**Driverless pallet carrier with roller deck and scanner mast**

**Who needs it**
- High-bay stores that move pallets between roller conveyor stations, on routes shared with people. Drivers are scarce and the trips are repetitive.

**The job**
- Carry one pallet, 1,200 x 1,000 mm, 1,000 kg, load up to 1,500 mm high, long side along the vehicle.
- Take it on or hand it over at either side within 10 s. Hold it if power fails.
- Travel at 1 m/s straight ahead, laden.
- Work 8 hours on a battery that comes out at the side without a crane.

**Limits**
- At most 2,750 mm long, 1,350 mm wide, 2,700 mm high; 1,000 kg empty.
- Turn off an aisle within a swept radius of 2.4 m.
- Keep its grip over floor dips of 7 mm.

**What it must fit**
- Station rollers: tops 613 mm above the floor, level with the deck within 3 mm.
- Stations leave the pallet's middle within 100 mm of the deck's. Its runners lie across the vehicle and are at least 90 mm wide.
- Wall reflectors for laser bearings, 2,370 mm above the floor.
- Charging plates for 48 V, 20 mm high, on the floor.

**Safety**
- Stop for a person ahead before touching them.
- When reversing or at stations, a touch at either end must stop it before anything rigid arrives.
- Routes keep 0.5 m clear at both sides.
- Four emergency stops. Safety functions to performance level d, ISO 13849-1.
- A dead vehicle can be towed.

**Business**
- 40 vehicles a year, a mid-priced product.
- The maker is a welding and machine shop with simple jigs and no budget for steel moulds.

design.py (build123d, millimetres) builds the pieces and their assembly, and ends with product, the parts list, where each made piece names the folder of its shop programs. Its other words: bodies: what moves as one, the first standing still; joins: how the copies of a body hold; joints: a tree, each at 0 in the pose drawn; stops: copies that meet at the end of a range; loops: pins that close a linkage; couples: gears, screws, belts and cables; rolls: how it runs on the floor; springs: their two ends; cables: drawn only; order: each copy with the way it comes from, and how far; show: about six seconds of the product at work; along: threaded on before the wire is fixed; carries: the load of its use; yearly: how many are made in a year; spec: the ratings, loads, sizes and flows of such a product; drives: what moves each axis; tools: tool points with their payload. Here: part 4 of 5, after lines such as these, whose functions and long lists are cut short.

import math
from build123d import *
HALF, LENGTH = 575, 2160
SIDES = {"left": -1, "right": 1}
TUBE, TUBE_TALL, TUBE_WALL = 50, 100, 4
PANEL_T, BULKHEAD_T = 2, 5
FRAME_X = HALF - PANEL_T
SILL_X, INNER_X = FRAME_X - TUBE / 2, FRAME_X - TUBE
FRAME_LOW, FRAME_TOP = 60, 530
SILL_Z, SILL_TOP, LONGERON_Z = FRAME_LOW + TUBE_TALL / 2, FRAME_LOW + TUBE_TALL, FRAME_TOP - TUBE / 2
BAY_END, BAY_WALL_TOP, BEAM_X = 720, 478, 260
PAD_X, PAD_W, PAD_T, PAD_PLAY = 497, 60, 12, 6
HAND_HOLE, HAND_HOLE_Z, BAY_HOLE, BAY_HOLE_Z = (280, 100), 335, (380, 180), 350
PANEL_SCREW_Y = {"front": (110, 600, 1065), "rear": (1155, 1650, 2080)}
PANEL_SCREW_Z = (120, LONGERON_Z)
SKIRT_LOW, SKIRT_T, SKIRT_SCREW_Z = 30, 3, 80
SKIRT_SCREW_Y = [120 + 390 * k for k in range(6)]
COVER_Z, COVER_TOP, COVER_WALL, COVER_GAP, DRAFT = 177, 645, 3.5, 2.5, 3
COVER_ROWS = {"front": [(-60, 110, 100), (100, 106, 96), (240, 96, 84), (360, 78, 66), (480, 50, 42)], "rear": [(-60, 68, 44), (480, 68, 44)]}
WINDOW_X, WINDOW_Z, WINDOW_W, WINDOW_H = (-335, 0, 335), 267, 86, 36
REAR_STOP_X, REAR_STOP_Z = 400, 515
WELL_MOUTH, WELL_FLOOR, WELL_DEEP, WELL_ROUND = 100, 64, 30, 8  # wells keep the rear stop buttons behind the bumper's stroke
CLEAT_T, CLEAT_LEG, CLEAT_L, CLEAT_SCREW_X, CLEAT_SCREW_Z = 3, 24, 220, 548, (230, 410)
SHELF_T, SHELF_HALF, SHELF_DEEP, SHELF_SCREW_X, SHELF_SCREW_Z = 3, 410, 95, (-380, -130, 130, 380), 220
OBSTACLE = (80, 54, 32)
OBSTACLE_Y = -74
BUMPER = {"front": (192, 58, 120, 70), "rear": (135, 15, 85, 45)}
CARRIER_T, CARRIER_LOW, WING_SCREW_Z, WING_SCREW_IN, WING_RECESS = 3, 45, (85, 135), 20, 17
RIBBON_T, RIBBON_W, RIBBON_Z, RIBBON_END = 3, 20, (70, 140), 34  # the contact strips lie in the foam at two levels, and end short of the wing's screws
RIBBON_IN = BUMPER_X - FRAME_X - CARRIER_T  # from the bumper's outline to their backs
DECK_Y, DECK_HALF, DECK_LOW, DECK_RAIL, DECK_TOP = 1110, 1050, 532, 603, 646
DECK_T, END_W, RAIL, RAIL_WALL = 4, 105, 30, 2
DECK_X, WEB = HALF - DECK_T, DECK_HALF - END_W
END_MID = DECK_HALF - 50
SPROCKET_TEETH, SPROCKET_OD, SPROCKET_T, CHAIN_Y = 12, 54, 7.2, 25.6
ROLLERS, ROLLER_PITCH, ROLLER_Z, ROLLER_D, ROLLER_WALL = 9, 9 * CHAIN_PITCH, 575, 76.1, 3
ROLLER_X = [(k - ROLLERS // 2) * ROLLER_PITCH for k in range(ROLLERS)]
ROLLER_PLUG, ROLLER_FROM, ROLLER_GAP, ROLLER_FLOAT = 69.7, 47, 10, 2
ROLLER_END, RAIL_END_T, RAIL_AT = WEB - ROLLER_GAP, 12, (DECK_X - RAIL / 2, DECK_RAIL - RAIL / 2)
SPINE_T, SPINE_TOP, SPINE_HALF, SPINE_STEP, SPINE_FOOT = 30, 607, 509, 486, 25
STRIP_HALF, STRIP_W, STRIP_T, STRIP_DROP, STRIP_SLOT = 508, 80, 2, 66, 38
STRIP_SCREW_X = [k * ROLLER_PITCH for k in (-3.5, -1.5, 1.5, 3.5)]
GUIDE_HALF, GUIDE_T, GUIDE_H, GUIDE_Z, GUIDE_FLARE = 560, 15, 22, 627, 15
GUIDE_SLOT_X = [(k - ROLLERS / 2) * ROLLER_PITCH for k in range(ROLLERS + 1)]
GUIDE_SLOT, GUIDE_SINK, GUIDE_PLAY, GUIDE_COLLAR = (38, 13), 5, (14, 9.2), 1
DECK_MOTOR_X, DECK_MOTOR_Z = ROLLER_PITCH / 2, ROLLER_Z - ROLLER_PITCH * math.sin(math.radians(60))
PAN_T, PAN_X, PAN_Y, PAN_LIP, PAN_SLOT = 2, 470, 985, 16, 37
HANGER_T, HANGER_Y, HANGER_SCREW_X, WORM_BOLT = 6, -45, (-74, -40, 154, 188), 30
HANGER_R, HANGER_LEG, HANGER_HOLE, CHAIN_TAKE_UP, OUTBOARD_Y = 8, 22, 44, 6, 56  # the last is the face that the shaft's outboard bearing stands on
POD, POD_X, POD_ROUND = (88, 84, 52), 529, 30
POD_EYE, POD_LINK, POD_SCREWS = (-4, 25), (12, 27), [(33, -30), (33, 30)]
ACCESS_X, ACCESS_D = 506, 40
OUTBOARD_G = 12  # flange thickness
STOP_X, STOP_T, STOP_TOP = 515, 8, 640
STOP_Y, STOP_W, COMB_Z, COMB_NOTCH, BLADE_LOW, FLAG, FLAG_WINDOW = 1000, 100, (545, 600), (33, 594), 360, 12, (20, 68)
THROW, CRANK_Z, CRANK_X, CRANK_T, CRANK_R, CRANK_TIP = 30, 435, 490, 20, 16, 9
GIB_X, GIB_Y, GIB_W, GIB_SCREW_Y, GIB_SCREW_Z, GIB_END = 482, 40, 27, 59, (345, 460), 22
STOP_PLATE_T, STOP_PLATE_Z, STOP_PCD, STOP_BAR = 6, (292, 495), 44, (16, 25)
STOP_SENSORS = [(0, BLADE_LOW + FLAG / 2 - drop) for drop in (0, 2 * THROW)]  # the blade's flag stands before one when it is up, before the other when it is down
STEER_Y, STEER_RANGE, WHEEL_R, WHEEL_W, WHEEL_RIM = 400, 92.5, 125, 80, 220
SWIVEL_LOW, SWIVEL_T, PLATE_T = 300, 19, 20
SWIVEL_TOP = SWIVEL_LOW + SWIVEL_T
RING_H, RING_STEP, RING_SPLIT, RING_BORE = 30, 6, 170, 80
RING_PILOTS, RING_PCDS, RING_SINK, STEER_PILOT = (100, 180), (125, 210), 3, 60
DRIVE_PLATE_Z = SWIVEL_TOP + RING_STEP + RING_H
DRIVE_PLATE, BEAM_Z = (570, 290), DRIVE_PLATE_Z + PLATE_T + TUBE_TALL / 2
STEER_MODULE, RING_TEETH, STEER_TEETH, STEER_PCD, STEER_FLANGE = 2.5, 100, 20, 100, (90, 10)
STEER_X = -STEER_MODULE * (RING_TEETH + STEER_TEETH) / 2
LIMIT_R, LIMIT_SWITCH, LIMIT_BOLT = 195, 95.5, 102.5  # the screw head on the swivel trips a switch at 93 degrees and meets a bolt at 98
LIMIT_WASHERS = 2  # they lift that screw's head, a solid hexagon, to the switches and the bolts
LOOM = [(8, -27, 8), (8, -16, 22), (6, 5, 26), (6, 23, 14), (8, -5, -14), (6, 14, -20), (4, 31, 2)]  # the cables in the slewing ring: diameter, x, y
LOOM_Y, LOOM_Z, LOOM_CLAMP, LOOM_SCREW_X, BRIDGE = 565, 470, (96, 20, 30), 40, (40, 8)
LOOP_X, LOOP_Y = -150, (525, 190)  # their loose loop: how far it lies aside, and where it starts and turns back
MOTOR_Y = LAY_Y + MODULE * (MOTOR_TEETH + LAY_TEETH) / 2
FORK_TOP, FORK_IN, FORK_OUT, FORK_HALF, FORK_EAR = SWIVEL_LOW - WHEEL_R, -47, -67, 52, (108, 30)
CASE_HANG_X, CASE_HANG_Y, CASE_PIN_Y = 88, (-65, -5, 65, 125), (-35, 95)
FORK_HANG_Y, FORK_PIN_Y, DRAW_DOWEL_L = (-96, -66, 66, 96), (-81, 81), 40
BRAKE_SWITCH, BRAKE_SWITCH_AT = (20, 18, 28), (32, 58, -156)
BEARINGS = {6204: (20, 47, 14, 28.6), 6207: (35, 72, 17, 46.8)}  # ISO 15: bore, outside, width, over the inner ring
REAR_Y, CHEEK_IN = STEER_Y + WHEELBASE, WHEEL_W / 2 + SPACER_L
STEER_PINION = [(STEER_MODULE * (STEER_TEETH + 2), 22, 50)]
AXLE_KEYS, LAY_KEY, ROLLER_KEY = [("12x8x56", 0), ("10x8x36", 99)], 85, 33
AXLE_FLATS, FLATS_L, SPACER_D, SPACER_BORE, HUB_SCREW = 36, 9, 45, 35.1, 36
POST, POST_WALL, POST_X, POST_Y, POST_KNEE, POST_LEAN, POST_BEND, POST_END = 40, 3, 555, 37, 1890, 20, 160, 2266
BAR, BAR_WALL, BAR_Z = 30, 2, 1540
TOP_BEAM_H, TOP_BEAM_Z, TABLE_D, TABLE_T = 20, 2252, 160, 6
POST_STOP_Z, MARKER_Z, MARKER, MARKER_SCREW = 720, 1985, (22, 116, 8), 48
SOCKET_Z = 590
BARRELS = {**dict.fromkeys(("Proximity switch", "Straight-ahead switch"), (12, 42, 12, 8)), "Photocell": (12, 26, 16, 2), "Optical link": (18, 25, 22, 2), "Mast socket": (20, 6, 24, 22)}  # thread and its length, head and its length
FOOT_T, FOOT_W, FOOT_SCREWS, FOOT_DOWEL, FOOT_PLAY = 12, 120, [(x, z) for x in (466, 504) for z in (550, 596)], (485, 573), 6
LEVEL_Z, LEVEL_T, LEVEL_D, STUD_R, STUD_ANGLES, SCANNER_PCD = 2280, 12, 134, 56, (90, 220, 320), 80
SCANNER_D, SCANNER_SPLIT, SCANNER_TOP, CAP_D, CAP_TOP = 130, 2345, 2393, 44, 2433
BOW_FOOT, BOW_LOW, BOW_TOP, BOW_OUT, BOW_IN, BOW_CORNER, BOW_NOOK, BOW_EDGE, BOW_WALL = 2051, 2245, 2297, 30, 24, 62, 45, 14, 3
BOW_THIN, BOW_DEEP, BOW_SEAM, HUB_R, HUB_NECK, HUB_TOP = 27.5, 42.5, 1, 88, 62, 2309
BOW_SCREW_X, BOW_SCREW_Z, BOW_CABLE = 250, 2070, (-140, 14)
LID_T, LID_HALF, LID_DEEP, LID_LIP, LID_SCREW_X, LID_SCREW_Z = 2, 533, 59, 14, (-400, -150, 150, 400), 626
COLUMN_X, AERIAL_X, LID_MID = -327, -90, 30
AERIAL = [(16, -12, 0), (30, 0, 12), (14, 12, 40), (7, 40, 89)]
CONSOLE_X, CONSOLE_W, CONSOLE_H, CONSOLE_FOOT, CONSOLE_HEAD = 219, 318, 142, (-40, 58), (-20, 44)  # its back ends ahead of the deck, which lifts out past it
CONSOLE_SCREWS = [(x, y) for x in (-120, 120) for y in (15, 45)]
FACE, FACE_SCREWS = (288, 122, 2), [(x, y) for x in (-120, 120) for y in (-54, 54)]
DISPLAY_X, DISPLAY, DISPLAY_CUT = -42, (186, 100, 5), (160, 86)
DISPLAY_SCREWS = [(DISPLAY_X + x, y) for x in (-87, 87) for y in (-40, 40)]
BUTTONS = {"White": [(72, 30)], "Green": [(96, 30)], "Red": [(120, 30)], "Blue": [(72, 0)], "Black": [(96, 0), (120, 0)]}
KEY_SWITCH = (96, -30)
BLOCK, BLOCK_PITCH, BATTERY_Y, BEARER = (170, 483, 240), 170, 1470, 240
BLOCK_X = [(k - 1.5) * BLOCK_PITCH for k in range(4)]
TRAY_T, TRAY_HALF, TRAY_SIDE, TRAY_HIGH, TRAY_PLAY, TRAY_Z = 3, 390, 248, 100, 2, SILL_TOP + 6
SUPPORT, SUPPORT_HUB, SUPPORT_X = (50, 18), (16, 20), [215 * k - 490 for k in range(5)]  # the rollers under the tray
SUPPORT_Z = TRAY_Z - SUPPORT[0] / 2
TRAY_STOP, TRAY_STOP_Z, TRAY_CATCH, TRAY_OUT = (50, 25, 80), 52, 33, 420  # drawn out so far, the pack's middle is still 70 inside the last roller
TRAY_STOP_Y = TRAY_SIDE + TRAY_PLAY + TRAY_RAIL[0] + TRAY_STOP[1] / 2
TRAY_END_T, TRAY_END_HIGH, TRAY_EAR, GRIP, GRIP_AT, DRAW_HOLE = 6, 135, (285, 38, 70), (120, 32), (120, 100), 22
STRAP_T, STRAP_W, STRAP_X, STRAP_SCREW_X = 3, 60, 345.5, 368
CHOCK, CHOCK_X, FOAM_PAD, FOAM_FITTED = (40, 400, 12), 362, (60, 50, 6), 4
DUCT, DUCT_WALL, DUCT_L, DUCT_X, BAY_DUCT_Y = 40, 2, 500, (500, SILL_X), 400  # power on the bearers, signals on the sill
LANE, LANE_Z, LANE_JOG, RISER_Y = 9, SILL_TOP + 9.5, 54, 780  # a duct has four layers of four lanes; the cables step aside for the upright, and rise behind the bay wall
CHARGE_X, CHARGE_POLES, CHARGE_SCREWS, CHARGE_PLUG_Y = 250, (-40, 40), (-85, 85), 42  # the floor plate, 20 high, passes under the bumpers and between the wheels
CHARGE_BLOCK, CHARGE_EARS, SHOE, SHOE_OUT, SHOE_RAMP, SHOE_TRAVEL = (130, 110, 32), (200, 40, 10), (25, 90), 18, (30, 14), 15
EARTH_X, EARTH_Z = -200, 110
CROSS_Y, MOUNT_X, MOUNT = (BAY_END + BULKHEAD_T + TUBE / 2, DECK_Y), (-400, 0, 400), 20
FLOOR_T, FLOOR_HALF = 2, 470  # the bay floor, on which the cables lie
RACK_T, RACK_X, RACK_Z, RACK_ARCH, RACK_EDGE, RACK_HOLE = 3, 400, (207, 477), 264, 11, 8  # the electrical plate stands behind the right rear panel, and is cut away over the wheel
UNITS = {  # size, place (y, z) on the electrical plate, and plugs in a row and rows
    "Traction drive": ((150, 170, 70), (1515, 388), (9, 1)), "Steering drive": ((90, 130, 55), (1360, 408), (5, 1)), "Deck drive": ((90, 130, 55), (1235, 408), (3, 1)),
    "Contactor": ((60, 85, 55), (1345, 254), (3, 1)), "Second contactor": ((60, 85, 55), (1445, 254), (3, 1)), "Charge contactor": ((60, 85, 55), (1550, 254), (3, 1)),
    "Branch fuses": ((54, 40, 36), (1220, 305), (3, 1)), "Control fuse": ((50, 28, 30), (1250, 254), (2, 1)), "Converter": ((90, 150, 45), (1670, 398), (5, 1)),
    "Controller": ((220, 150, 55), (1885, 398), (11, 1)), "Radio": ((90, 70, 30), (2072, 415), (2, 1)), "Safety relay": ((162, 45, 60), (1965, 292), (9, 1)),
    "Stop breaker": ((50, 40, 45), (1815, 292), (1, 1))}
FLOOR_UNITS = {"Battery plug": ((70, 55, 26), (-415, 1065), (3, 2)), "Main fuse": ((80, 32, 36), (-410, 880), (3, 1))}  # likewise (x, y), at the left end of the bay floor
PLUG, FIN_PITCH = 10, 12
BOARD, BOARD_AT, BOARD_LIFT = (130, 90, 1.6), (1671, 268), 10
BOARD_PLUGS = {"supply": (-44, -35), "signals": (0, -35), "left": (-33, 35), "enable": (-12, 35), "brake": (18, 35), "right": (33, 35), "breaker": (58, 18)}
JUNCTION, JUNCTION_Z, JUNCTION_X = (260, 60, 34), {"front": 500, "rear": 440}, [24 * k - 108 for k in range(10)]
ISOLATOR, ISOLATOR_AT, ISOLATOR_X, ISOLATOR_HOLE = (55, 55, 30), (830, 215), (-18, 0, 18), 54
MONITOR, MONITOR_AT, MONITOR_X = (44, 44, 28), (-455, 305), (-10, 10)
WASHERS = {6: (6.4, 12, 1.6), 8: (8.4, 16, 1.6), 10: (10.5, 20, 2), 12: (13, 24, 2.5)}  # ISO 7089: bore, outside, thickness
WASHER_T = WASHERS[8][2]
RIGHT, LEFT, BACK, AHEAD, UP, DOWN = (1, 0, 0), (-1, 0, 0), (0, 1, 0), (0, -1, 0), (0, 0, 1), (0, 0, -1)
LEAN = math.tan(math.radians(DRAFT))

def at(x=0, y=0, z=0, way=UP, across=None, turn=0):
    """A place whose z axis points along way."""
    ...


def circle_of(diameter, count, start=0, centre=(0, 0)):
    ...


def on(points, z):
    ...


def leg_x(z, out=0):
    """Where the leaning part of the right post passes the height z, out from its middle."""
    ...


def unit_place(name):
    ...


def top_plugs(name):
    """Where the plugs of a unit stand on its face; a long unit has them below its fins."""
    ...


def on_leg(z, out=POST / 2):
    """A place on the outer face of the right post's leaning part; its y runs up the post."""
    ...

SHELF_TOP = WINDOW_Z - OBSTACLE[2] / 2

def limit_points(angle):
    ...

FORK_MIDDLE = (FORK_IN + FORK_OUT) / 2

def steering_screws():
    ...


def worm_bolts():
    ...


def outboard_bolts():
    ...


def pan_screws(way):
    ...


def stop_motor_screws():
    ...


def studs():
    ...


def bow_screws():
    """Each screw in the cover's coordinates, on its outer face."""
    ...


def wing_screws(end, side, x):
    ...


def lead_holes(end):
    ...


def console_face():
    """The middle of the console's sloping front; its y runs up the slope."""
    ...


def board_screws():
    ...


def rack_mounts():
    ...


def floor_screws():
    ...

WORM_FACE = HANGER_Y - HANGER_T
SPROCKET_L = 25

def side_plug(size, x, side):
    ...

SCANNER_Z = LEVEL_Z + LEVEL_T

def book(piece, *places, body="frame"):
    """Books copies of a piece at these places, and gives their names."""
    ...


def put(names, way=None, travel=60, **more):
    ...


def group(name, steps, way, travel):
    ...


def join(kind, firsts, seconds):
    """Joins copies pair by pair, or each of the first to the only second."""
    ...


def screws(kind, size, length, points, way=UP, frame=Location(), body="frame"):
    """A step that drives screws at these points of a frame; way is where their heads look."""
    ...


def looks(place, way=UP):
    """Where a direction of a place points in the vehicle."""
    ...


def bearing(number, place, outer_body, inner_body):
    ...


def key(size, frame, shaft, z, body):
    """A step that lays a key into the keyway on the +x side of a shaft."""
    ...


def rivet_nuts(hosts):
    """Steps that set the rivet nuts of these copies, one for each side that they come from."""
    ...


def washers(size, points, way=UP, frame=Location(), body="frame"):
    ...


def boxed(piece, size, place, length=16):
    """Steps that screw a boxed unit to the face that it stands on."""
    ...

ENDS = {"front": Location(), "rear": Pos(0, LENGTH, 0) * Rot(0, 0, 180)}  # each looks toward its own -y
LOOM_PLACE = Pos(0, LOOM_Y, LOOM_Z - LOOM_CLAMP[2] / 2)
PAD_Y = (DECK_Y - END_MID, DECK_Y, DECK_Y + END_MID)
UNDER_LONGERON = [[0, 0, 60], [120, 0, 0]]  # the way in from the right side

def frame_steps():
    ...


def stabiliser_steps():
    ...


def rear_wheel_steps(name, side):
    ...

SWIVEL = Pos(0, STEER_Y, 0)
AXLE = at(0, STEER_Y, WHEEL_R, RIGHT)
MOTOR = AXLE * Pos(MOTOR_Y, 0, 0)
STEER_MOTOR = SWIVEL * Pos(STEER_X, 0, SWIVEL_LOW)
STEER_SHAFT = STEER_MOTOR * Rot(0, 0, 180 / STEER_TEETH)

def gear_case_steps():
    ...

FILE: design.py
def drive_unit_steps():
    axle, steps = gear_case_steps()
    top, ears_z = SWIVEL * Pos(0, 0, SWIVEL_TOP), SWIVEL_LOW - FORK_EAR[1]
    swivel, wheel = book("Swivel plate", top, body="swivel"), book("Drive wheel centre", AXLE, body="drive wheel") + book("Drive tyre", AXLE, body="drive wheel")
    cheek, outboard = book("Fork cheek", AXLE, body="swivel"), bearing(6207, AXLE * Pos(0, 0, FORK_OUT), "swivel", "drive wheel")
    dowels = book("Dowel", *[SWIVEL * Pos(CASE_HANG_X, y, SWIVEL_LOW - 12) for y in CASE_PIN_Y], body="swivel")
    pins = book("Draw dowel", *[SWIVEL * Pos(FORK_MIDDLE, y, ears_z) for y in FORK_PIN_Y], body="swivel")
    join("press", outboard + dowels + pins, cheek + axle + ["Gear case-1"] * 2 + swivel * 2)
    gearmotor = book("Steering gearbox", STEER_MOTOR, body="swivel") + book("Steering motor", STEER_MOTOR, body="swivel") + book("Steering shaft", STEER_SHAFT, body="steering pinion")
    grommet = book("Loom grommet", top * Pos(0, 0, RING_H), body="swivel")
    join("press", grommet, ["Slewing inner ring-1"])
    _, low, high = STEER_PINION[0]
    steering = [put(gearmotor), key("6x6x25", STEER_SHAFT, 20, (low + high) / 2, "steering pinion"), put(book("Steering pinion", STEER_SHAFT, body="steering pinion"), UP, 40),
                put(book("Circlip 20", STEER_SHAFT * Pos(0, 0, high), body="steering pinion"), UP, 10)]
    steps += [put(dowels, UP, 20), put(swivel, UP, 30), screws("Cap", 10, 30, [(CASE_HANG_X, y, -10.5) for y in CASE_HANG_Y], UP, top, "swivel"),
              put(book("Slewing outer ring", top) + book("Slewing inner ring", top, body="swivel"), UP, 40), screws("Cap", 10, 35, on(circle_of(RING_PCDS[0], 8, 22.5), RING_H - 11), UP, top, "swivel"),
              key(AXLE_KEYS[0][0], AXLE, 40, AXLE_KEYS[0][1], "drive wheel"), put(wheel, LEFT, 130), put(book("Wheel spacer", AXLE * Pos(0, 0, -CHEEK_IN), body="drive wheel"), LEFT, 40),
              *group("fork cheek", [put(cheek), put(outboard, LEFT, 25)], LEFT, 40), put(book("Circlip 35", AXLE * Pos(0, 0, FORK_OUT - 1.5), body="drive wheel"), LEFT, 10),
              put(pins, DOWN, 50), screws("Cap", 10, 45, [(FORK_MIDDLE, y, ears_z) for y in FORK_HANG_Y], DOWN, SWIVEL, "swivel"),
              *group("steering motor", steering, DOWN, 60), screws("Cap", 6, 25, on(steering_screws(), SWIVEL_LOW - STEER_FLANGE[1]), DOWN, SWIVEL, "swivel"),
              *[washers(12, [(0, LIMIT_R, n * WASHERS[12][2])], UP, top, "swivel") for n in range(LIMIT_WASHERS)],
              screws("Hex", 12, 20, [(0, LIMIT_R, LIMIT_WASHERS * WASHERS[12][2])], UP, top, "swivel"), put(grommet, UP, 20)]
    plate = SWIVEL * Pos(0, 0, DRIVE_PLATE_Z + PLATE_T)
    return [*group("drive unit", steps, DOWN, 320), screws("Cap", 10, 35, on(circle_of(RING_PCDS[1], 8, 22.5), 0), UP, plate), screws("Cap", 12, 50, on(limit_points(LIMIT_BOLT), 0), UP, plate),
            put(book("Proximity switch", *[plate * at(x, y, -PLATE_T - 14, DOWN) for x, y in limit_points(LIMIT_SWITCH)]), UP, 60),
            put(book("Straight-ahead switch", plate * at(0, LIMIT_R, -PLATE_T - 14, DOWN)), UP, 60),
            put(book("Switch nut", *[plate * Pos(x, y, 0) for x, y in (*limit_points(LIMIT_SWITCH), (0, LIMIT_R))]), UP, 15),
            put(book("Loom clamp", LOOM_PLACE), UP), screws("Cap", 5, 40, [(x, 0, LOOM_CLAMP[2]) for x in (-LOOM_SCREW_X, LOOM_SCREW_X)], UP, LOOM_PLACE)]


def stop_frame(side):
    return at(0, STOP_Y, 0, across=(side, 0, 0))


def load_stop_steps(name, side):
    frame, out, inward, crank_body = stop_frame(side), (side, 0, 0), (-side, 0, 0), f"{name} crank"
    face, middle = GIB_X - STOP_PLATE_T, sum(GIB_SCREW_Z) / 2
    shaft, crank = frame * at(face, 0, CRANK_Z, RIGHT), frame * at(CRANK_X, 0, CRANK_Z, RIGHT)
    pin, bolts = crank * Pos(0, THROW, CRANK_T), (-GIB_SCREW_Y, GIB_SCREW_Y)
    steps = [put(book("Stop plate", frame * Pos(GIB_X, 0, 0))), put(book("Stop motor", shaft) + book("Stop shaft", shaft, body=crank_body), inward, 40),
             screws("Cap", 5, 12, [(GIB_X, y, z) for y, z in stop_motor_screws()], RIGHT, frame), put(book("Stop crank", crank, body=crank_body), out, 30),
             screws("Set", 6, 10, [(5 + 10, 0, CRANK_T / 2)], RIGHT, crank, crank_body), put(book("Stop guide", *[frame * Pos(0, 0, middle) * Rot(turn, 0, 0) for turn in (0, 180)]), out, 50),
             put(book("Stop blade", Pos(side * STOP_X, STOP_Y, 0), body=f"{name} blade"), UP, 130), put(book("Crank bush", pin, body=crank_body), out, 20),
             put(book("Crank pin", pin * Pos(0, 0, 10), body=crank_body), out, 30),
             put(book("Proximity switch", *[frame * at(STOP_X - STOP_T / 2 - 10, y, z, RIGHT) for y, z in STOP_SENSORS]), inward, 50),
             put(book("Switch nut", *[frame * at(face, y, z, LEFT) for y, z in STOP_SENSORS]), inward, 25)]
    return [*group(f"{name} load stop", steps, inward, 60), screws("Cap", 8, 60, [(face, y, z) for y in bolts for z in GIB_SCREW_Z], LEFT, frame)]


RACK, BOARD_TOP = at(RACK_X, 0, 0, RIGHT), RACK_T + BOARD_LIFT + BOARD[2]
ISOLATOR_PLACE = at(INNER_X, *ISOLATOR_AT, RIGHT)
COLLECTOR = Pos(CHARGE_X, BATTERY_Y + BEARER, FRAME_LOW)
SHOES = {f"{pole} shoe": COLLECTOR * Pos(x, 0, 0) for pole, x in zip(("plus", "minus"), CHARGE_POLES)}


def junction_place(end):
    return at(0, BULKHEAD_T, JUNCTION_Z[end], BACK) if end == "front" else at(0, LENGTH, JUNCTION_Z[end], BACK)


def monitor_place(end):
    return ENDS[end] * at(MONITOR_AT[0], 0, MONITOR_AT[1], AHEAD)


def plate_steps(piece, place, units):
    """Steps that screw boxed units to their plate."""
    plate = book(piece, place)
    return [put(plate), *rivet_nuts(plate), *[step for name, (size, _, _) in units.items() for step in boxed(name, size, unit_place(name))]]


def electrics_steps():
    floor, rack = plate_steps("Bay floor", Pos(0, 0, SILL_TOP), FLOOR_UNITS), plate_steps("Electrical plate", RACK, UNITS)
    rack += [put(book("Standoff", *[RACK * Pos(x, y, RACK_T) for x, y in board_screws()]), RIGHT, 10), put(book("Relay board", RACK * Pos(*BOARD_AT, RACK_T + BOARD_LIFT)), RIGHT, 20),
             screws("Cap", 3, 6, on(board_screws(), BOARD_TOP), frame=RACK)]
    ducts = [(x, BATTERY_Y, SILL_TOP) for x in DUCT_X] + [(side * BEAM_X, BAY_DUCT_Y, BEAM_Z + TUBE_TALL / 2) for side in SIDES.values()]
    collector = book("Contact block", COLLECTOR) + [book("Charging contact", place, body=name)[0] for name, place in SHOES.items()]
    beside, above = [screws("Button", 5, 16, [(x, y + dy, z + DUCT_WALL) for x, y, z in pair for dy in (-BEARER, BEARER)]) for pair in (ducts[:2], ducts[2:])]
    steps = [*group("bay floor", floor, UP, 380), screws("Button", 6, 20, on(floor_screws(), SILL_TOP + FLOOR_T)),
             put(book("Cable duct", *[Pos(*point) for point in ducts]), UP), put(beside["put"], path=UNDER_LONGERON), above,
             put(book("Rubber mount", *[RACK * Pos(x, y, -MOUNT) for x, y in rack_mounts()]), RIGHT, 25), *group("electrics", rack, RIGHT, 200),
             washers(6, on(rack_mounts(), RACK_T), frame=RACK), screws("Button", 6, 12, on(rack_mounts(), RACK_T + WASHERS[6][2]), frame=RACK),
             put(collector, DOWN, 30), washers(8, [(x, 0, -CHARGE_EARS[2]) for x in CHARGE_SCREWS], DOWN, COLLECTOR),
             screws("Cap", 8, 30, [(x, 0, -CHARGE_EARS[2] - WASHER_T) for x in CHARGE_SCREWS], DOWN, COLLECTOR),
             put(book("Earthing strap", Pos(EARTH_X, BATTERY_Y + BEARER + TUBE / 2, 0)), BACK, 20), screws("Button", 6, 20, [(EARTH_X, BATTERY_Y + BEARER + TUBE / 2 + 4, EARTH_Z)], BACK)]
    for end, place in ENDS.items():
        steps += boxed("Distribution box", JUNCTION, junction_place(end), 10) + boxed("Bumper monitor", MONITOR, monitor_place(end), 10)
    guards = book("Edge guard", *[place * Pos(0, BULKHEAD_T / 2, HAND_HOLE_Z - HAND_HOLE[1] / 2) for place in ENDS.values()], Pos(0, BAY_END + BULKHEAD_T / 2, BAY_HOLE_Z - BAY_HOLE[1] / 2))
    join("clamp", guards, ["Front bulkhead-1", "Rear bulkhead-1", "Bay wall-1"])
    return steps + [put(guards, UP, 15), *boxed("Isolator", ISOLATOR, ISOLATOR_PLACE, 10)]


DECK = {"front": Pos(0, DECK_Y, 0) * Rot(0, 0, 180), "rear": Pos(0, DECK_Y, 0)}  # each half runs toward its own +y
DECK_MOTOR = at(DECK_MOTOR_X, DECK_Y + WORM_FACE, DECK_MOTOR_Z, BACK)
MIDDLE = ROLLERS // 2
HUBS, CHAINS = {}, []  # hubs by line and way; chains as follower, driver, way and name


def roller_steps(line, way):
    """One of the two tubes of a line, welded to its hub and its cup, on the way given from the middle."""
    body, axis = f"roller {line + 1}", at(ROLLER_X[line], DECK_Y, ROLLER_Z, way)
    tube, end = book("Roller tube", axis * Pos(0, 0, ROLLER_FROM), body=body), axis * Pos(0, 0, ROLLER_END)
    hub, cup, pin = book("Roller hub", axis, body=body), book("Roller cup", end, body=body), book("Roller pin", end)
    rings = bearing(6204, end * Pos(0, 0, -BEARINGS[6204][2]), body, "frame")
    HUBS[line, way] = hub[0]
    join("weld", hub + cup, tube)
    join("press", rings[:1], cup)
    return [*group(tube[0].lower(), [put(tube), put(hub, [-v for v in way], 25), put(cup, way, 25), put(rings, way, 20), put(pin, way, 25)], way, 60),
            screws("Set", 5, 6, [(-10 - 6, 0, HUB_SCREW)], LEFT, axis, body)]


def deck_frame_steps():
    """The channels come endwise onto the rollers' pins, and the welded sides set their distance."""
    steps = []
    for end, half in DECK.items():
        channel = book("Deck channel", half)
        steps += [*group(f"{end} channel", [put(channel), *rivet_nuts(channel)], looks(half, BACK), 40), screws("Cap", 10, 20, [(x, WEB + DECK_T, ROLLER_Z) for x in ROLLER_X], BACK, half)]
    for name, side in SIDES.items():
        middle = Pos(side * RAIL_AT[0], DECK_Y, RAIL_AT[1])
        plate, rail = book("Deck side", Pos(min(side * HALF, side * DECK_X), DECK_Y, 0)), book("Deck rail", middle)
        ends = book("Rail end", *[middle * at(0, way * (WEB - RAIL_END_T), 0, (0, way, 0)) for way in (-1, 1)])
        join("weld", plate + ends, rail)
        steps += group(f"{name} deck side", [put(rail), put(ends, UP), put(plate, (side, 0, 0))], (side, 0, 0), 40)
    return steps + [screws("Cap", 10, 20, [(side * RAIL_AT[0], WEB + DECK_T, RAIL_AT[1]) for side in SIDES.values()], BACK, half) for half in DECK.values()]


def deck_steps():
    beam = book("Centre beam", at(0, DECK_Y, ROLLER_Z, AHEAD))
    steps = [put(beam)]
    for line, x in enumerate(ROLLER_X):
        body, axis = f"roller {line + 1}", at(x, DECK_Y, ROLLER_Z, AHEAD)
        shaft, rings = book("Roller shaft", axis, body=body), bearing(6204, axis * Pos(0, 0, -BEARINGS[6204][2] / 2), "frame", body)
        join("press", rings, beam + shaft)
        keys = [key("6x6x25", axis, 20, z, body) for z in (-ROLLER_KEY, ROLLER_KEY)]
        steps += [*group(shaft[0].lower(), [put(shaft), put(rings, AHEAD, 70), *keys], AHEAD, 80),
                  put(book("Bore circlip 47", axis * Pos(0, 0, BEARINGS[6204][2] / 2)), AHEAD, 60), *roller_steps(line, AHEAD), *roller_steps(line, BACK)]
    steps += deck_frame_steps()
    for half in DECK.values():
        steps += [put(book("Photocell", half * at(0, WEB, GUIDE_Z, AHEAD)), looks(half, AHEAD), 40),
                  put(book("Pallet guide", half * Pos(0, WEB, GUIDE_Z) * Rot(0, 0, 180)), looks(half, AHEAD), 30),
                  put(book("Collar sleeve", *[half * at(x, WEB - GUIDE_SINK, GUIDE_Z, AHEAD) for x in GUIDE_SLOT_X]), looks(half, AHEAD), 20),
                  screws("Button", 6, 20, [(x, WEB - GUIDE_SINK - GUIDE_COLLAR, GUIDE_Z) for x in GUIDE_SLOT_X], AHEAD, half)]
    pan = Pos(0, DECK_Y, DECK_LOW)
    steps += [put(book("Front pan", pan) + book("Rear pan", pan), DOWN, 20), screws("Button", 4, 6, on(pan_screws(-1) + pan_screws(1), -PAN_T), DOWN, pan)]
    gearmotor = book("Deck gearmotor", DECK_MOTOR) + book("Deck shaft", DECK_MOTOR, body="deck drive")
    motor = [put(book("Motor hanger", Pos(0, DECK_Y, 0))), put(gearmotor, AHEAD, 100), washers(8, [(x, DECK_Y + HANGER_Y, z) for x, z in worm_bolts()], BACK),
             screws("Cap", 8, 20, [(x, DECK_Y + HANGER_Y + WASHER_T, z) for x, z in worm_bolts()], BACK)]
    for way in (AHEAD, BACK):
        teeth = at(DECK_MOTOR_X, DECK_Y + way[1] * CHAIN_Y, DECK_MOTOR_Z, way)
        sprocket = book("Motor sprocket", teeth, body="deck drive")
        HUBS["motor", way] = sprocket[0]
        motor += [key("6x6x25", teeth, 20, (SPROCKET_T - SPROCKET_L) / 2, "deck drive"), put(sprocket, BACK, 80), screws("Set", 6, 8, [(-10 - 8, 0, -15)], LEFT, teeth, "deck drive")]
    seat, inside = at(DECK_MOTOR_X, DECK_Y + OUTBOARD_Y, DECK_MOTOR_Z, BACK), DECK_Y + OUTBOARD_Y - HANGER_T
    outboard = book("Outboard housing", seat) + book("Outboard outer ring", seat) + book("Outboard inner ring", seat, body="deck drive")
    support = [put(book("Bearing hanger", Pos(0, DECK_Y, 0))), put(outboard, BACK, 20), screws("Cap", 10, 30, [(x, DECK_Y + OUTBOARD_Y + OUTBOARD_G, z) for x, z in outboard_bolts()], BACK),
               washers(10, [(x, inside, z) for x, z in outboard_bolts()], AHEAD), put(book("Nut M10", *[at(x, inside - WASHERS[10][2], z, AHEAD) for x, z in outboard_bolts()]), AHEAD, 15)]
    motor += group("outboard bearing", support, BACK, 50)  # its two grub screws are run down on the shaft
    steps += [*group("deck motor", motor, DOWN, 80), screws("Cap", 10, 25, [(x, DECK_Y, DECK_LOW - 2 * HANGER_T) for x in HANGER_SCREW_X], DOWN)]
    links = [(MIDDLE, "motor", BACK), (MIDDLE + 1, "motor", AHEAD)]
    links += [(line, line + 1, AHEAD if (MIDDLE - line) % 2 else BACK) for line in range(MIDDLE - 1, -1, -1)]
    links += [(line, line - 1, AHEAD if (line - MIDDLE) % 2 else BACK) for line in range(MIDDLE + 2, ROLLERS)]
    for line, driver, way in links:
        toward = (DECK_MOTOR_X - ROLLER_X[line], 0, DECK_MOTOR_Z - ROLLER_Z) if driver == "motor" else (driver - line, 0, 0)
        chain = book("Chain", at(ROLLER_X[line], DECK_Y + way[1] * CHAIN_Y, ROLLER_Z, way, toward))
        CHAINS.append((line, driver, way, chain[0]))
        steps.append(put(chain, in_place="wound"))
    pads = [(side * PAD_X, y) for side in SIDES.values() for y in PAD_Y]
    ends = [(x, y) for x, y in pads if y != DECK_Y]
    laid = [put(washers(12, [(x, y, DECK_LOW + DECK_T)])["put"], path=[[0, 0, 60], [math.copysign(ACCESS_X - PAD_X, x), 0, 0], [0, 0, 70]]) for x, y in ends]
    return [put(book("Deck shim", *[Pos(x, y, FRAME_TOP) for x, y in pads]), UP, 10), *group("deck", steps, UP, 280),
            *laid, screws("Cap", 12, 20, on(ends, DECK_LOW + DECK_T + WASHERS[12][2])), screws("Cap", 12, 40, [(x, y, DECK_LOW + SPINE_FOOT) for x, y in pads if y == DECK_Y]),
            put(book("Chain cover", Pos(0, DECK_Y, SPINE_TOP)), UP, 80), screws("Button", 4, 8, [(x, DECK_Y, SPINE_TOP + STRIP_T) for x in STRIP_SCREW_X])]


def pod_place(end, side):
    """A sensor housing's place, and the way along its y in which the deck lies."""
    toward = 1 if end == "front" else -1
    return at(side * POD_X, DECK_Y - toward * END_MID, DECK_TOP, across=(side, 0, 0)), side * toward


def sensor_housing_steps(end, side):
    place, hand = pod_place(end, side)
    housing = book("Sensor housing" if hand > 0 else "Mirrored sensor housing", place)
    eye, link = place * at(POD_EYE[0], hand * POD[1] / 2, POD_EYE[1], (0, hand, 0)), place * at(POD[0] / 2, -hand * POD_LINK[0] / 2, POD_LINK[1], RIGHT)
    steps = [put(housing), put(book("Photocell", eye), looks(eye), 45), put(book("Optical link", link), looks(link), 35)]
    return [*group(housing[0].lower(), steps, UP, 30), screws("Cap", 5, 55, on(POD_SCREWS, POD[2] - 10), UP, place)]


MAST = {side: at(0, POST_Y, 0, across=(side, 0, 0)) for side in SIDES.values()}
SCANNER = Pos(0, POST_Y, SCANNER_Z)


def mast_steps():
    posts, table_z = book("Post", *MAST.values()), TOP_BEAM_Z - TOP_BEAM_H / 2
    bar, beam, table = book("Crossbar", Pos(0, POST_Y, BAR_Z)), book("Top beam", Pos(0, POST_Y, TOP_BEAM_Z)), book("Mast table", Pos(0, POST_Y, table_z))
    feet = book("Mast foot", *[at(0, BULKHEAD_T + FOOT_T / 2, 0, across=(side, 0, 0)) for side in SIDES.values()])
    dowels = book("Dowel", *[at(side * FOOT_DOWEL[0], BULKHEAD_T + FOOT_T, FOOT_DOWEL[1], AHEAD) for side in SIDES.values()])
    for firsts, seconds in ((posts, bar), (posts, beam), (table, beam), (posts, feet)):
        join("weld", firsts, seconds)
    join("press", dowels, feet)
    steps = [put(posts[:1]), put(bar + beam, RIGHT), put(posts[1:], RIGHT), put(table, DOWN), put(feet, AHEAD), *rivet_nuts(posts + beam)]
    for side, post in MAST.items():
        button, marker = post * at(POST_X + POST / 2, 0, POST_STOP_Z, RIGHT), post * on_leg(MARKER_Z)
        steps += [put(book("Post stop button", button) + book("Post stop head", button), looks(button), 30), put(book("Mast socket", post * at(POST_X - POST / 2, 0, SOCKET_Z, LEFT)), (-side, 0, 0), 15),
                  put(book("Marker lamp", marker), looks(marker), 15), screws("Cap", 4, 16, [(0, y, 4) for y in (-MARKER_SCREW, MARKER_SCREW)], UP, marker)]
    scanner = book("Scanner base", SCANNER) + book("Scanner head", SCANNER, body="laser head") + book("Scanner cap", SCANNER, body="laser head")
    head = [put(book("Levelling plate", Pos(0, POST_Y, LEVEL_Z))), put(scanner, UP, 20), screws("Cap", 6, 20, on(circle_of(SCANNER_PCD, 3, 30), -LEVEL_T), DOWN, SCANNER),
            put(book("Levelling stud", *[SCANNER * Pos(x, y, 0) for x, y in studs()]), DOWN, 20), put(book("Nut M8", *[Pos(x, POST_Y + y, table_z) for x, y in studs()]), DOWN, 25)]
    steps += [*group("scanner", head, UP, 70), put(book("Nut M8", *[at(x, POST_Y + y, table_z - TABLE_T, DOWN) for x, y in studs()]), DOWN, 20)]
    for way, across, filler, lift in ((AHEAD, RIGHT, "Grommet", 0), (BACK, LEFT, "Hole plug", 0.4)):
        half, seat_z = at(0, POST_Y, BOW_LOW, way, across) * Pos(0, 0, BOW_SEAM / 2), (POST - BOW_SEAM) / 2
        for x, y, deep in bow_screws():
            steps.append(put(book(f"Spacer {deep - BOW_WALL - seat_z:g}", half * Pos(x, y, seat_z)), way, 10))
        cover, filler = book("Bow cover", half), book(filler, half * at(BOW_CABLE[0], BOW_TOP - BOW_LOW - BOW_CABLE[1] * LEAN + lift, BOW_CABLE[1], BACK))
        join("snap", filler, cover)
        steps += [put(cover, way, 100), screws("Button", 4, 35, bow_screws()[::2], UP, half), screws("Button", 4, 20, bow_screws()[1::2], UP, half), put(filler, UP, 15)]
    return [{"group": "mast", "steps": steps}, put(["@mast"], path=[[0, 1, 0], [0, 0, 150]]), put(dowels, AHEAD, 30),
            washers(10, [(side * x, 0, z) for side in SIDES.values() for x, z in FOOT_SCREWS], AHEAD),
            screws("Cap", 10, 20, [(side * x, -WASHERS[10][2], z) for side in SIDES.values() for x, z in FOOT_SCREWS], AHEAD)]


CONSOLE = Pos(CONSOLE_X, 0, DECK_TOP)
FACEPLATE = CONSOLE * console_face()

def lid_steps():
    front = FACEPLATE * Pos(0, 0, FACE[2])
    display = front * Pos(DISPLAY_X, 0, 0)
    buttons = [name for colour, points in BUTTONS.items() for name in book(f"{colour} button", *[front * Pos(*point) for point in points])] + book("Key switch", front * Pos(*KEY_SWITCH))
    panel = [put(book("Faceplate", FACEPLATE)), put(book("Display", display) + book("Screen", display), looks(front), 45), screws("Cap", 3, 12, on(DISPLAY_SCREWS, DISPLAY[2]), UP, front),
             put(book("Insert nut", *[FACEPLATE * at(*point, 0, DOWN) for point in DISPLAY_SCREWS]), looks(front, DOWN), 10),
             put(buttons, looks(front), 40), put(book("Panel nut M16", *[FACEPLATE * at(*point, 0, DOWN) for point in sum(BUTTONS.values(), [KEY_SWITCH])]), looks(front, DOWN), 35)]
    console = book("Console", CONSOLE)
    face_inserts, foot_inserts = book("Insert M4", *[FACEPLATE * Pos(*point) for point in FACE_SCREWS]), book("Insert M4", *[CONSOLE * at(*point, 0, DOWN) for point in CONSOLE_SCREWS])
    join("press", face_inserts + foot_inserts, console)
    desk = [put(console), put(face_inserts, looks(front), 10), put(foot_inserts, DOWN, 10), *group("faceplate", panel, looks(front), 50), screws("Button", 4, 8, on(FACE_SCREWS, 0), UP, front)]
    column = [book(f"Column {part}", Pos(COLUMN_X, LID_MID, DECK_TOP))[0] for part in ("foot", "pole", "sounder", "lamp")]
    steps = [put(book("Lid", Location())), *group("console", desk, UP, 20), screws("Button", 4, 8, on(CONSOLE_SCREWS, -LID_T), DOWN, CONSOLE), put(column, UP, 20),
             put(book("Aerial", Pos(AERIAL_X, LID_MID, DECK_TOP)), UP, 20), put(book("Panel nut M16", *[at(x, LID_MID, DECK_TOP - LID_T, DOWN) for x in (COLUMN_X, AERIAL_X)]), DOWN, 15)]
    return [*group("lid", steps, UP, 60), screws("Button", 5, 8, [(x, -LID_T, LID_SCREW_Z) for x in LID_SCREW_X], AHEAD)]


def rear_button_place(side):
    return at(side * REAR_STOP_X, LENGTH + COVER_GAP + COVER_ROWS["rear"][0][1] - WELL_DEEP, REAR_STOP_Z, BACK)


def end_steps(end):
    place, out, name = ENDS[end], looks(ENDS[end], AHEAD), end.title()
    steps = []
    if end == "front":
        sheet = book("Sensor shelf", place)
        shelf = [put(sheet), *rivet_nuts(sheet)] + [step for x in WINDOW_X for step in boxed("Obstacle sensor", OBSTACLE, Pos(x, OBSTACLE_Y, SHELF_TOP))]
        steps += [*group("obstacle sensors", shelf, out, 40), screws("Cap", 5, 8, [(x, -SHELF_T, SHELF_SCREW_Z) for x in SHELF_SCREW_X], AHEAD)]
    carrier, foam = book(f"{name} carrier", place), book(f"{name} bumper", place)
    formers = book(f"{name} former", *[place * Pos(0, 0, z) * Rot(0, turn, 0) for z in RIBBON_Z for turn in (0, 180)])
    ribbons, grommets = book(f"{name} contact strip", *[place * Pos(0, 0, z) for z in RIBBON_Z]), book("Grommet", *[place * at(*point, BACK) for point in lead_holes(end)])
    join("glue", formers + ribbons, carrier)
    join("glue", formers, sorted(2 * ribbons))
    join("snap", grommets, carrier)
    join("overmould", foam, carrier)
    moulding = [put(carrier), put(grommets, looks(place, BACK), 15), put(formers, out, 40), put(ribbons, out, 120), put(foam, in_place="poured")]  # tape shuts the gaps at the formers' ends
    steps += [*group(f"{end} bumper", moulding, out, 100), *[screws("Cap", 8, 20, wing_screws(end, side, FRAME_X + CARRIER_T), (side, 0, 0), place) for side in SIDES.values()]]
    cover = book(f"{name} cover", place * at(0, -COVER_GAP, COVER_Z, AHEAD))
    cleats = book("Cover cleat", *[place * Pos(0, 0, sum(CLEAT_SCREW_Z) / 2) * Rot(0, turn, 0) for turn in (0, 180)])
    join("glue", cleats, cover)
    shell = [put(cover), put(cleats, looks(place, BACK), 40), *rivet_nuts(cleats)]
    if end == "rear":
        buttons = [rear_button_place(side) for side in SIDES.values()]
        for button in buttons:
            shell.append(put(book("Rear stop button", button) + book("Rear stop head", button), out, 45))
        shell.append(put(book("Panel nut M22", *[button * at(0, 0, -COVER_WALL, DOWN) for button in buttons]), AHEAD, 40))
    steps += group(f"{end} cover", shell, out, 130)
    for side in SIDES.values():  # from inside, through the open side of the frame
        inside = screws("Cap", 6, 20, [(side * CLEAT_SCREW_X, BULKHEAD_T, z) for z in CLEAT_SCREW_Z], BACK, place)
        steps.append(put(inside["put"], path=[list(looks(place, (0, 25, 0))), list(looks(place, (side * 80, 0, 0)))]))
    return steps


BATTERY_TOP = TRAY_Z + TRAY_T + BLOCK[2]
SUPPORTS = {f"{end} tray roller {k}": at(x, BATTERY_Y + side * (BEARER - TUBE / 2), SUPPORT_Z, (0, -side, 0)) for end, side in (("front", -1), ("rear", 1)) for k, x in enumerate(SUPPORT_X, 1)}


def battery_steps():
    floor = Pos(0, BATTERY_Y, TRAY_Z + TRAY_T)
    tray, strap = book("Battery tray", Pos(0, BATTERY_Y, TRAY_Z)), book("Battery strap", floor)
    chocks = book("Battery chock", *[floor * at(side * CHOCK_X, 0, 0, across=(side, 0, 0)) for side in SIDES.values()])
    pads = book("Foam pad", *[floor * Pos(x, 0, BLOCK[2] + FOAM_FITTED) for x in BLOCK_X], *[floor * at(side * (STRAP_X - STRAP_T / 2), 0, BLOCK[2] - 40, (side, 0, 0)) for side in SIDES.values()])
    end = book("Tray end", Pos(-TRAY_HALF - TRAY_END_T, BATTERY_Y, TRAY_Z))
    join("weld", chocks + end, tray)
    join("glue", pads, strap)
    steps = [put(tray), put(chocks, UP, 110), put(end, LEFT), *[put(book("Battery", floor * Pos(x, 0, 0)), UP, 260) for x in BLOCK_X], *group("strap", [put(strap), put(pads, DOWN, 10)], UP, 260),
             screws("Cap", 6, 12, [(side * STRAP_SCREW_X, 0, CHOCK[2] + STRAP_T) for side in (-1, 1)], UP, floor)]
    rollers, stops = [], Pos(-TRAY_HALF, BATTERY_Y, TRAY_Z + TRAY_STOP_Z)
    for name, place in SUPPORTS.items():
        rollers += [put(book("Tray roller hub", place) + book("Tray roller", place, body=name), looks(place), 20), screws("Cap", 8, 40, [(0, 0, SUPPORT_HUB[1])], UP, place)]
    return [*rollers, *group("battery", steps, LEFT, 1000), screws("Cap", 8, 20, [(-TRAY_END_T, side * TRAY_STOP_Y, 0) for side in (-1, 1)], LEFT, stops),
            *[screws("Cap", 12, 35, [(TRAY_CATCH, side * (TRAY_STOP_Y + TRAY_STOP[1] / 2), 0)], (0, side, 0), stops) for side in (-1, 1)]]


def side_steps(side):
    out, middle = (side, 0, 0), Pos(side * (FRAME_X + PANEL_T / 2), 0, 0)
    panels = book("Front side panel" if side < 0 else "Switch panel", middle) + book("Rear side panel", middle)
    return [put(panels, out, 30), screws("Button", 6, 16, [(side * HALF, y, z) for y in sum(PANEL_SCREW_Y.values(), ()) for z in PANEL_SCREW_Z], out),
            put(book("Skirt", Pos(side * (FRAME_X + SKIRT_T / 2), 0, 0)), out, 30), screws("Button", 6, 16, [(side * (FRAME_X + SKIRT_T), y, SKIRT_SCREW_Z) for y in SKIRT_SCREW_Y], out)]


ORDER = [*frame_steps(), *stabiliser_steps(), *rear_wheel_steps("left", -1), *rear_wheel_steps("right", 1), *drive_unit_steps(), *electrics_steps(), *load_stop_steps("left", -1),
         *load_stop_steps("right", 1), *battery_steps(), *deck_steps(), *mast_steps(), *[step for end in ENDS for side in SIDES.values() for step in sensor_housing_steps(end, side)], *lid_steps(),
         *end_steps("front"), *end_steps("rear"), *side_steps(-1), *side_steps(1)]


# ---------------------------------------------------------------- cable runs
def cable(d, colour, corners, turns_at=None):
    """A cable through these corners, bent at four diameters. From the wide bend at corner turns_at on, it turns with the swivel."""
    corners, body = [Vector(corner) for corner in corners], "frame"
    ways = [(b - a).normalized() for a, b in zip(corners, corners[1:])]
    points = [(body, corners[0], ways[0])]
    for k, (corner, before, after) in enumerate(zip(corners[1:], ways, ways[1:]), 1):
        reach = (100 if k == turns_at else 4 * d) * math.tan(math.radians(before.get_angle(after)) / 2) + 2
        reach = min(reach, *[(corners[k + step] - corner).length * (0.49 if 0 < k + step < len(ways) else 0.95) for step in (-1, 1)])
        points.append((body, corner - before * reach, before))
        body = "swivel" if k == turns_at else body
        points.append((body, corner + after * reach, after))
    points.append((body, corners[-1], ways[-1]))
    return {"d": d, "finish": f"{colour} rubber", "through": [[body, [round(v, 2) for v in point], [round(v, 3) for v in way]] for body, point, way in points]}


def spot(place, x=0, y=0, z=0):
    return tuple((place * Pos(x, y, z)).position)


def port(name, k):
    """The mouth of a unit's plug."""
    if name == "Isolator":
        return spot(ISOLATOR_PLACE * side_plug(ISOLATOR, ISOLATOR_X[k], 1), z=PLUG)
    if name == "Relay board":
        return spot(RACK * Pos(*BOARD_AT, BOARD_TOP), *BOARD_PLUGS[k])
    return spot(unit_place(name) * Pos(0, 0, PLUG), *top_plugs(name)[k])


def rise(point, z):
    """From a plug straight up or down to the height z."""
    return [point, (*point[:2], z)]


def drop(z, point):
    return rise(point, z)[::-1]


def bridge(start, z, end, *via):
    return [*rise(start, z), *on(via, z), *drop(z, end)]


def box_port(end, k, side):
    """The mouth of a plug of a distribution box: side 1 on its top, -1 underneath."""
    return spot(junction_place(end) * side_plug(JUNCTION, JUNCTION_X[k], -side), z=PLUG)


def link(start, x, end):
    """Between two plugs of the electrical plate, by way of the plane at x."""
    return [start, (x, *start[1:]), (x, *end[1:]), end]


def lane_at(lane):
    """x and z of a lane: 0 to 15 lie in the power duct, 16 to 31 in the signal duct."""
    return DUCT_X[lane // 16] + LANE * (lane % 4 - 1.5), LANE_Z + LANE * (lane // 4 % 4)


def ducted(start, lane, *floor):
    """From a plug of the electrical plate down into a lane, forward round the upright, and through these points of the bay floor."""
    x, z = lane_at(lane)
    mouth = BATTERY_Y - DUCT_L / 2 - 15
    return [start, (x, *start[1:]), *on([(x, start[1]), (x, mouth), (x - LANE_JOG, mouth - LANE_JOG), (x - LANE_JOG, DECK_Y - TUBE / 4 - 0.8 * LANE * (lane // 16 * 4 + lane % 4)), *floor], z)]


def power_cables():
    pole = {(k, side): (x, BATTERY_Y + side * 200, BATTERY_TOP + 12) for k, x in enumerate(BLOCK_X) for side in (-1, 1)}
    runs = [(9, "black", bridge(pole[k, side], 465, pole[k + 1, side])) for k, side in enumerate((1, -1, 1))]
    runs += [(9, "red", bridge(pole[0, -1], 465, port("Battery plug", 5))), (9, "black", bridge(pole[3, -1], 485, port("Battery plug", 3), (-370, 1235))),
             (9, "red", bridge(port("Battery plug", 2), 250, port("Main fuse", 0), (-385, 950))), (9, "red", bridge(port("Main fuse", 2), 290, port("Isolator", 0))),
             (9, "red", link(port("Contactor", 2), 505, port("Second contactor", 0))), (9, "red", link(port("Second contactor", 2), 515, port("Traction drive", 2))),
             (12, "black", link(port("Traction drive", 1), 525, port("Branch fuses", 2))), (9, "black", link(port("Branch fuses", 1), 530, port("Steering drive", 1))),
             (8, "black", link(port("Branch fuses", 0), 495, port("Deck drive", 0))), (5, "red", link(port("Control fuse", 0), 535, port("Converter", 0)))]
    for d, colour, start, lane, foot, high, end in (
            (9, "red", port("Contactor", 0), 15, (475, 830), 305, port("Isolator", 1)), (9, "red", port("Control fuse", 1), 12, (455, 860), 290, port("Isolator", 2)),
            (9, "black", port("Traction drive", 3), 11, (-330, 1050), 275, port("Battery plug", 0)), (5, "black", port("Converter", 1), 8, (-320, 1070), 262, port("Battery plug", 1)),
            (8, "red", port("Charge contactor", 0), 2, (-340, 930), 250, port("Main fuse", 1))):
        runs.append((d, colour, [*ducted(start, lane, foot), (*foot, high), *drop(high, end)]))
    for k, (colour, lane) in enumerate((("red", 3), ("black", 0))):  # from the collector, behind the middle rack post
        (x, z), high, start = lane_at(lane), 240 - 15 * k, spot(COLLECTOR, CHARGE_POLES[k], CHARGE_PLUG_Y, PLUG)
        way = ducted(port("Charge contactor", 2), lane, (-340, 1120))
        onward = [*way[3:], (-340, 1120, 250), *drop(250, port("Battery plug", 4))] if k else way[2::-1]
        runs.append((8, colour, [*rise(start, high), (340, 1785, high), (x, 1785, high), (x, 1700, z), *onward]))
    return runs


def control_cables():
    board = {name: port("Relay board", name) for name in BOARD_PLUGS}
    runs = [(5, "grey", link(*way)) for way in (
        (port("Converter", 4), 510, port("Controller", 0)), (port("Converter", 3), 495, port("Safety relay", 0)), (port("Converter", 2), 520, board["supply"]),
        (port("Controller", 10), 525, port("Radio", 0)), (port("Controller", 1), 530, port("Traction drive", 8)), (port("Traction drive", 0), 500, port("Steering drive", 4)),
        (port("Steering drive", 0), 520, port("Deck drive", 1)), (port("Controller", 3), 510, board["signals"]), (port("Controller", 2), 550, port("Charge contactor", 1)),
        (port("Stop breaker", 0), 495, board["breaker"]))]
    runs += [(5, "yellow", link(*way)) for way in (
        (port("Safety relay", 3), 530, port("Contactor", 1)), (port("Safety relay", 2), 525, port("Second contactor", 1)),
        (port("Safety relay", 4), 530, port("Traction drive", 7)), (port("Safety relay", 1), 500, board["enable"]))]
    motor = spot(DECK_MOTOR, -217, 95, -48)
    runs.append((8, "black", [*ducted(port("Deck drive", 2), 14, motor[:2]), motor]))
    for k, ((name, side), lanes) in enumerate(zip(SIDES.items(), ((1, 26, 24), (6, 21, 22)))):
        foot = (side * 270, STOP_Y)
        runs.append((6, "black", [*ducted(board[name], lanes[0], foot), (*foot, CRANK_Z), spot(stop_frame(side), GIB_X - STOP_PLATE_T - 153.5, 0, CRANK_Z)]))
        for n, (y, z) in enumerate(STOP_SENSORS):
            tail, foot = spot(stop_frame(side), STOP_X - STOP_T / 2 - 10 - BARRELS["Proximity switch"][1], y, z), (side * (405 + 15 * n), STOP_Y)
            runs.append((4, "grey", [*ducted(port("Controller", 4 + 2 * k + n), lanes[1 + n], foot), (*foot, z), tail]))
    switch = (0, STEER_Y + LIMIT_R, DRIVE_PLATE_Z - 14 + BARRELS["Straight-ahead switch"][1])
    return [*runs, (4, "yellow", [*ducted(port("Safety relay", 6), 20, (100, RISER_Y)), (100, RISER_Y, 402), *drop(402, switch)])]


def trunk_cables():
    """Data and safety trunks to both distribution boxes, and the aerial's lead."""
    high, over, runs = BEAM_Z + TUBE_TALL / 2 + 14, RACK_Z[1] + 20, []
    for k, (start, lane, x) in enumerate(((port("Controller", 8), 18, BEAM_X - 10), (port("Safety relay", 5), 23, BEAM_X))):
        end = box_port("front", 8 + k, -1)
        runs.append((8, ("grey", "yellow")[k], [*ducted(start, lane, (x, RISER_Y)), (x, RISER_Y, high), (x, 100 - 20 * k, high), (190, 100 - 20 * k, high), (150 + 12 * k, 100 - 20 * k, high - 75), *drop(high - 75, end)]))
    for k, start in enumerate((port("Controller", 9), port("Safety relay", 8))):
        y, level, end = start[1], (365, 345)[k], box_port("rear", 8 + k, -1)
        runs.append((8, ("grey", "yellow")[k], [start, (DUCT_X[0], *start[1:]), (DUCT_X[0], y, over), (RACK_X - TUBE, y, over), (200, y, level), (end[0], y, level), *drop(level, end)]))
    x = BEAM_X + 10
    runs.append((5, "black", [*ducted(port("Radio", 1), 19, (x, RISER_Y)), (x, RISER_Y, high), (x, 50, high), (x, 50, 606), *drop(606, (AERIAL_X, LID_MID, DECK_TOP + AERIAL[0][1]))]))
    return runs


def drive_unit_cables():
    """From a clamp on the frame they lie in a loose loop, 830 long, and drop through a grommet in the slewing ring; the loop takes the twist, 110 degrees a metre."""
    motor_y, top, switch = STEER_Y + MOTOR_Y, WHEEL_R + 82, spot(MOTOR, *BRAKE_SWITCH_AT)
    ends = [  # colour, start, lane, level under the swivel plate, how far it runs straight there, further corners, end
        ("red", port("Traction drive", 4), 7, 273, 540, [(-82, 540)], (-82, motor_y, top)), ("black", port("Traction drive", 5), 3, 273, 550, [], (-58, motor_y + 10, top)),
        ("grey", port("Traction drive", 6), 27, 286, 655, [(-183, 655)], (-183, motor_y, WHEEL_R + 29)), ("black", port("Relay board", "brake"), 4, 273, 640, [(-154, 640)], (-154, motor_y, WHEEL_R + 51.5)),
        ("black", port("Steering drive", 2), 5, 273, 275, [(-110, 275), (-195, 340)], (-195, STEER_Y - 18, 118)), ("grey", port("Steering drive", 3), 25, 286, 260, [(STEER_X, 260)], (STEER_X, STEER_Y - 29, 72)),
        ("yellow", port("Safety relay", 7), 17, 263, switch[1], [], switch)]
    runs = []
    for (d, x, y), (colour, start, lane, level, straight, via, end) in zip(LOOM, ends):
        out, back = LOOP_Y[0] + x * math.tan(math.pi / 8), LOOP_Y[1] - x
        loop = on([(-x, 620), (-x, out), (LOOP_X - x, out + LOOP_X), (LOOP_X - x, back), (x, back), (x, STEER_Y + y)], LOOM_Z)
        way = [*ducted(start, lane, (-x, RISER_Y + 110 + x), (-x, RISER_Y)), (-x, RISER_Y, 365), (-x, 690, 420), *loop]
        tail = drop(level, end) if y > 0 else [(*via[-1], end[2]), end]
        runs.append((d, colour, [*way, (x, STEER_Y + y, level), (x, straight, level), *on(via, level), *tail], len(way) - 1))
    for k, (x, y) in enumerate(limit_points(LIMIT_SWITCH)[::-1]):
        runs.append((4, "grey", bridge((x, STEER_Y + y, DRIVE_PLATE_Z - 14 + BARRELS["Proximity switch"][1]), 405, box_port("front", (0, 7)[k], -1), (x, 200))))
    return runs


def end_cables(end):
    """From the sensors of one end to its distribution box."""
    place, toward, runs = ENDS[end], looks(ENDS[end], BACK)[1], []
    open_y = box_port(end, 0, 1)[1]
    for side in SIDES.values():
        pod, hand = pod_place(end, side)
        eye = (POD_EYE[0], hand * (POD[1] / 2 - BARRELS["Photocell"][1]), POD_EYE[1])
        link = (POD[0] / 2 - BARRELS["Optical link"][1], -hand * POD_LINK[0] / 2, POD_LINK[1])
        for k, (tail, turn) in enumerate(((eye, (eye[0], hand, eye[2])), (link, (-14, *link[1:])))):
            level, plug = 584 - 10 * k, box_port(end, (2 - k, 7 + k)[side > 0], 1)
            y = spot(pod, *turn)[1]  # both leads slant toward the middle of the access hole, clear of its rim
            runs.append((4, "grey", [spot(pod, *tail), spot(pod, *turn), (side * ACCESS_X, y, level), (plug[0], y, level), *drop(level, plug)]))
    tail = spot(DECK[end], 0, WEB + BARRELS["Photocell"][1], GUIDE_Z)
    runs.append((4, "grey", [tail, (0, tail[1] - toward * 30, GUIDE_Z), *drop(GUIDE_Z, box_port(end, 4, 1))]))
    plug = spot(monitor_place(end) * side_plug(MONITOR, 0, 1), z=PLUG)
    for k, (x, z) in enumerate(zip(MONITOR_X, RIBBON_Z)):  # the contact strips' leads rise behind the steel carrier
        lane, level = -14 - 10 * k, 185 + 10 * k
        lead = [spot(place, *point) for point in ((0, RIBBON_IN - BUMPER[end][0], z), (0, lane, z), (0, lane, level))]
        runs.append((4, "yellow", [*lead, *drop(level, spot(monitor_place(end) * side_plug(MONITOR, x, -1), z=PLUG))]))
    if end == "rear":
        runs.append((4, "yellow", bridge(plug, 382, box_port(end, 7, -1), (160, open_y + 28), (JUNCTION_X[7], open_y + 28))))
        for side in SIDES.values():
            tail, plug = spot(rear_button_place(side), -side * 10, 0, -26), box_port(end, (0, 9)[side > 0], 1)
            runs.append((5, "yellow", [tail, (plug[0] + side * 60, tail[1], REAR_STOP_Z), *drop(REAR_STOP_Z, plug)]))
        return runs
    runs.append((4, "yellow", bridge(plug, 378, box_port(end, 1, -1), (-160, -45), (JUNCTION_X[1], -45))))
    for x, k in zip(WINDOW_X, (2, 4, 6)):
        tail = spot(Pos(x, OBSTACLE_Y, SHELF_TOP) * side_plug(OBSTACLE, 0, 1), z=PLUG)
        rising = [(x, -18, tail[2]), (x, -18, 310)] if x == 0 else [(x, -14, tail[2]), (0.8 * x, -40, 290), (JUNCTION_X[k], -40, 310)]
        runs.append((5, "yellow", [tail, *rising, *drop(310, box_port(end, k, -1))]))
    return runs


def mast_cables():
    _, behind, _, ahead = BARRELS["Mast socket"]
    inner, runs = POST_X - POST / 2, []
    for side, post in MAST.items():
        def up_the_post(y, lane, top):
            return [spot(post, *point) for point in ((inner + behind, y / 2, SOCKET_Z), (POST_X + 5, y, SOCKET_Z), (POST_X + 5, y, 660), (POST_X, y, 800), (POST_X, lane, POST_KNEE), (leg_x(top), lane, top))]
        runs += [(7, "grey", [spot(post, inner - ahead, 0, SOCKET_Z), spot(post, 440, 0, SOCKET_Z), *drop(SOCKET_Z, box_port("front", (0, 9)[side > 0], 1))]),
                 (4, "yellow", [spot(post, *point) for point in ((inner + behind, 0, SOCKET_Z), (POST_X + 5, 0, SOCKET_Z), (POST_X + 5, 0, POST_STOP_Z - 7))]),
                 (4, "grey", [*up_the_post(-11, -11, MARKER_Z - 70), spot(post * on_leg(MARKER_Z, -4)), spot(post * on_leg(MARKER_Z))])]
        if side < 0:
            over, x, y, plug_z = TOP_BEAM_Z + 26, BOW_CABLE[0], BOW_CABLE[1] + BOW_SEAM / 2, SCANNER_Z + 33
            runs.append((6, "black", [*up_the_post(11, 0, over), (x - 150, POST_Y - y, over - 11), (x, POST_Y - y, over - 11), (x, POST_Y - y, plug_z), (-SCANNER_D / 2 - 37, POST_Y - 4, plug_z)]))
    back = FACEPLATE * Pos(0, 0, FACE[2])
    screen = spot(back, 0, 0, -35)
    runs += [(5, "grey", bridge((COLUMN_X, LID_MID, DECK_TOP - 12), 604, box_port("front", 3, 1))),
             (6, "grey", [*rise(box_port("front", 6, 1), 616), (CONSOLE_X, LID_MID + 4, 616), (CONSOLE_X, LID_MID + 4, screen[2] - 3), screen])]
    for k, (x, y) in enumerate(sum(BUTTONS.values(), [KEY_SWITCH])):
        runs.append((2.5, "grey", [spot(back, *point) for point in ((x, y, -30), (x, y, -48), (25, 9 * k - 27, -48), (25, 9 * k - 27, -35))]))
    return runs


# ---------------------------------------------------------------- pieces
WHITE, BLUE, BLACK = "#eef0f2 paint", "#1273e0 paint", "#17181a paint"
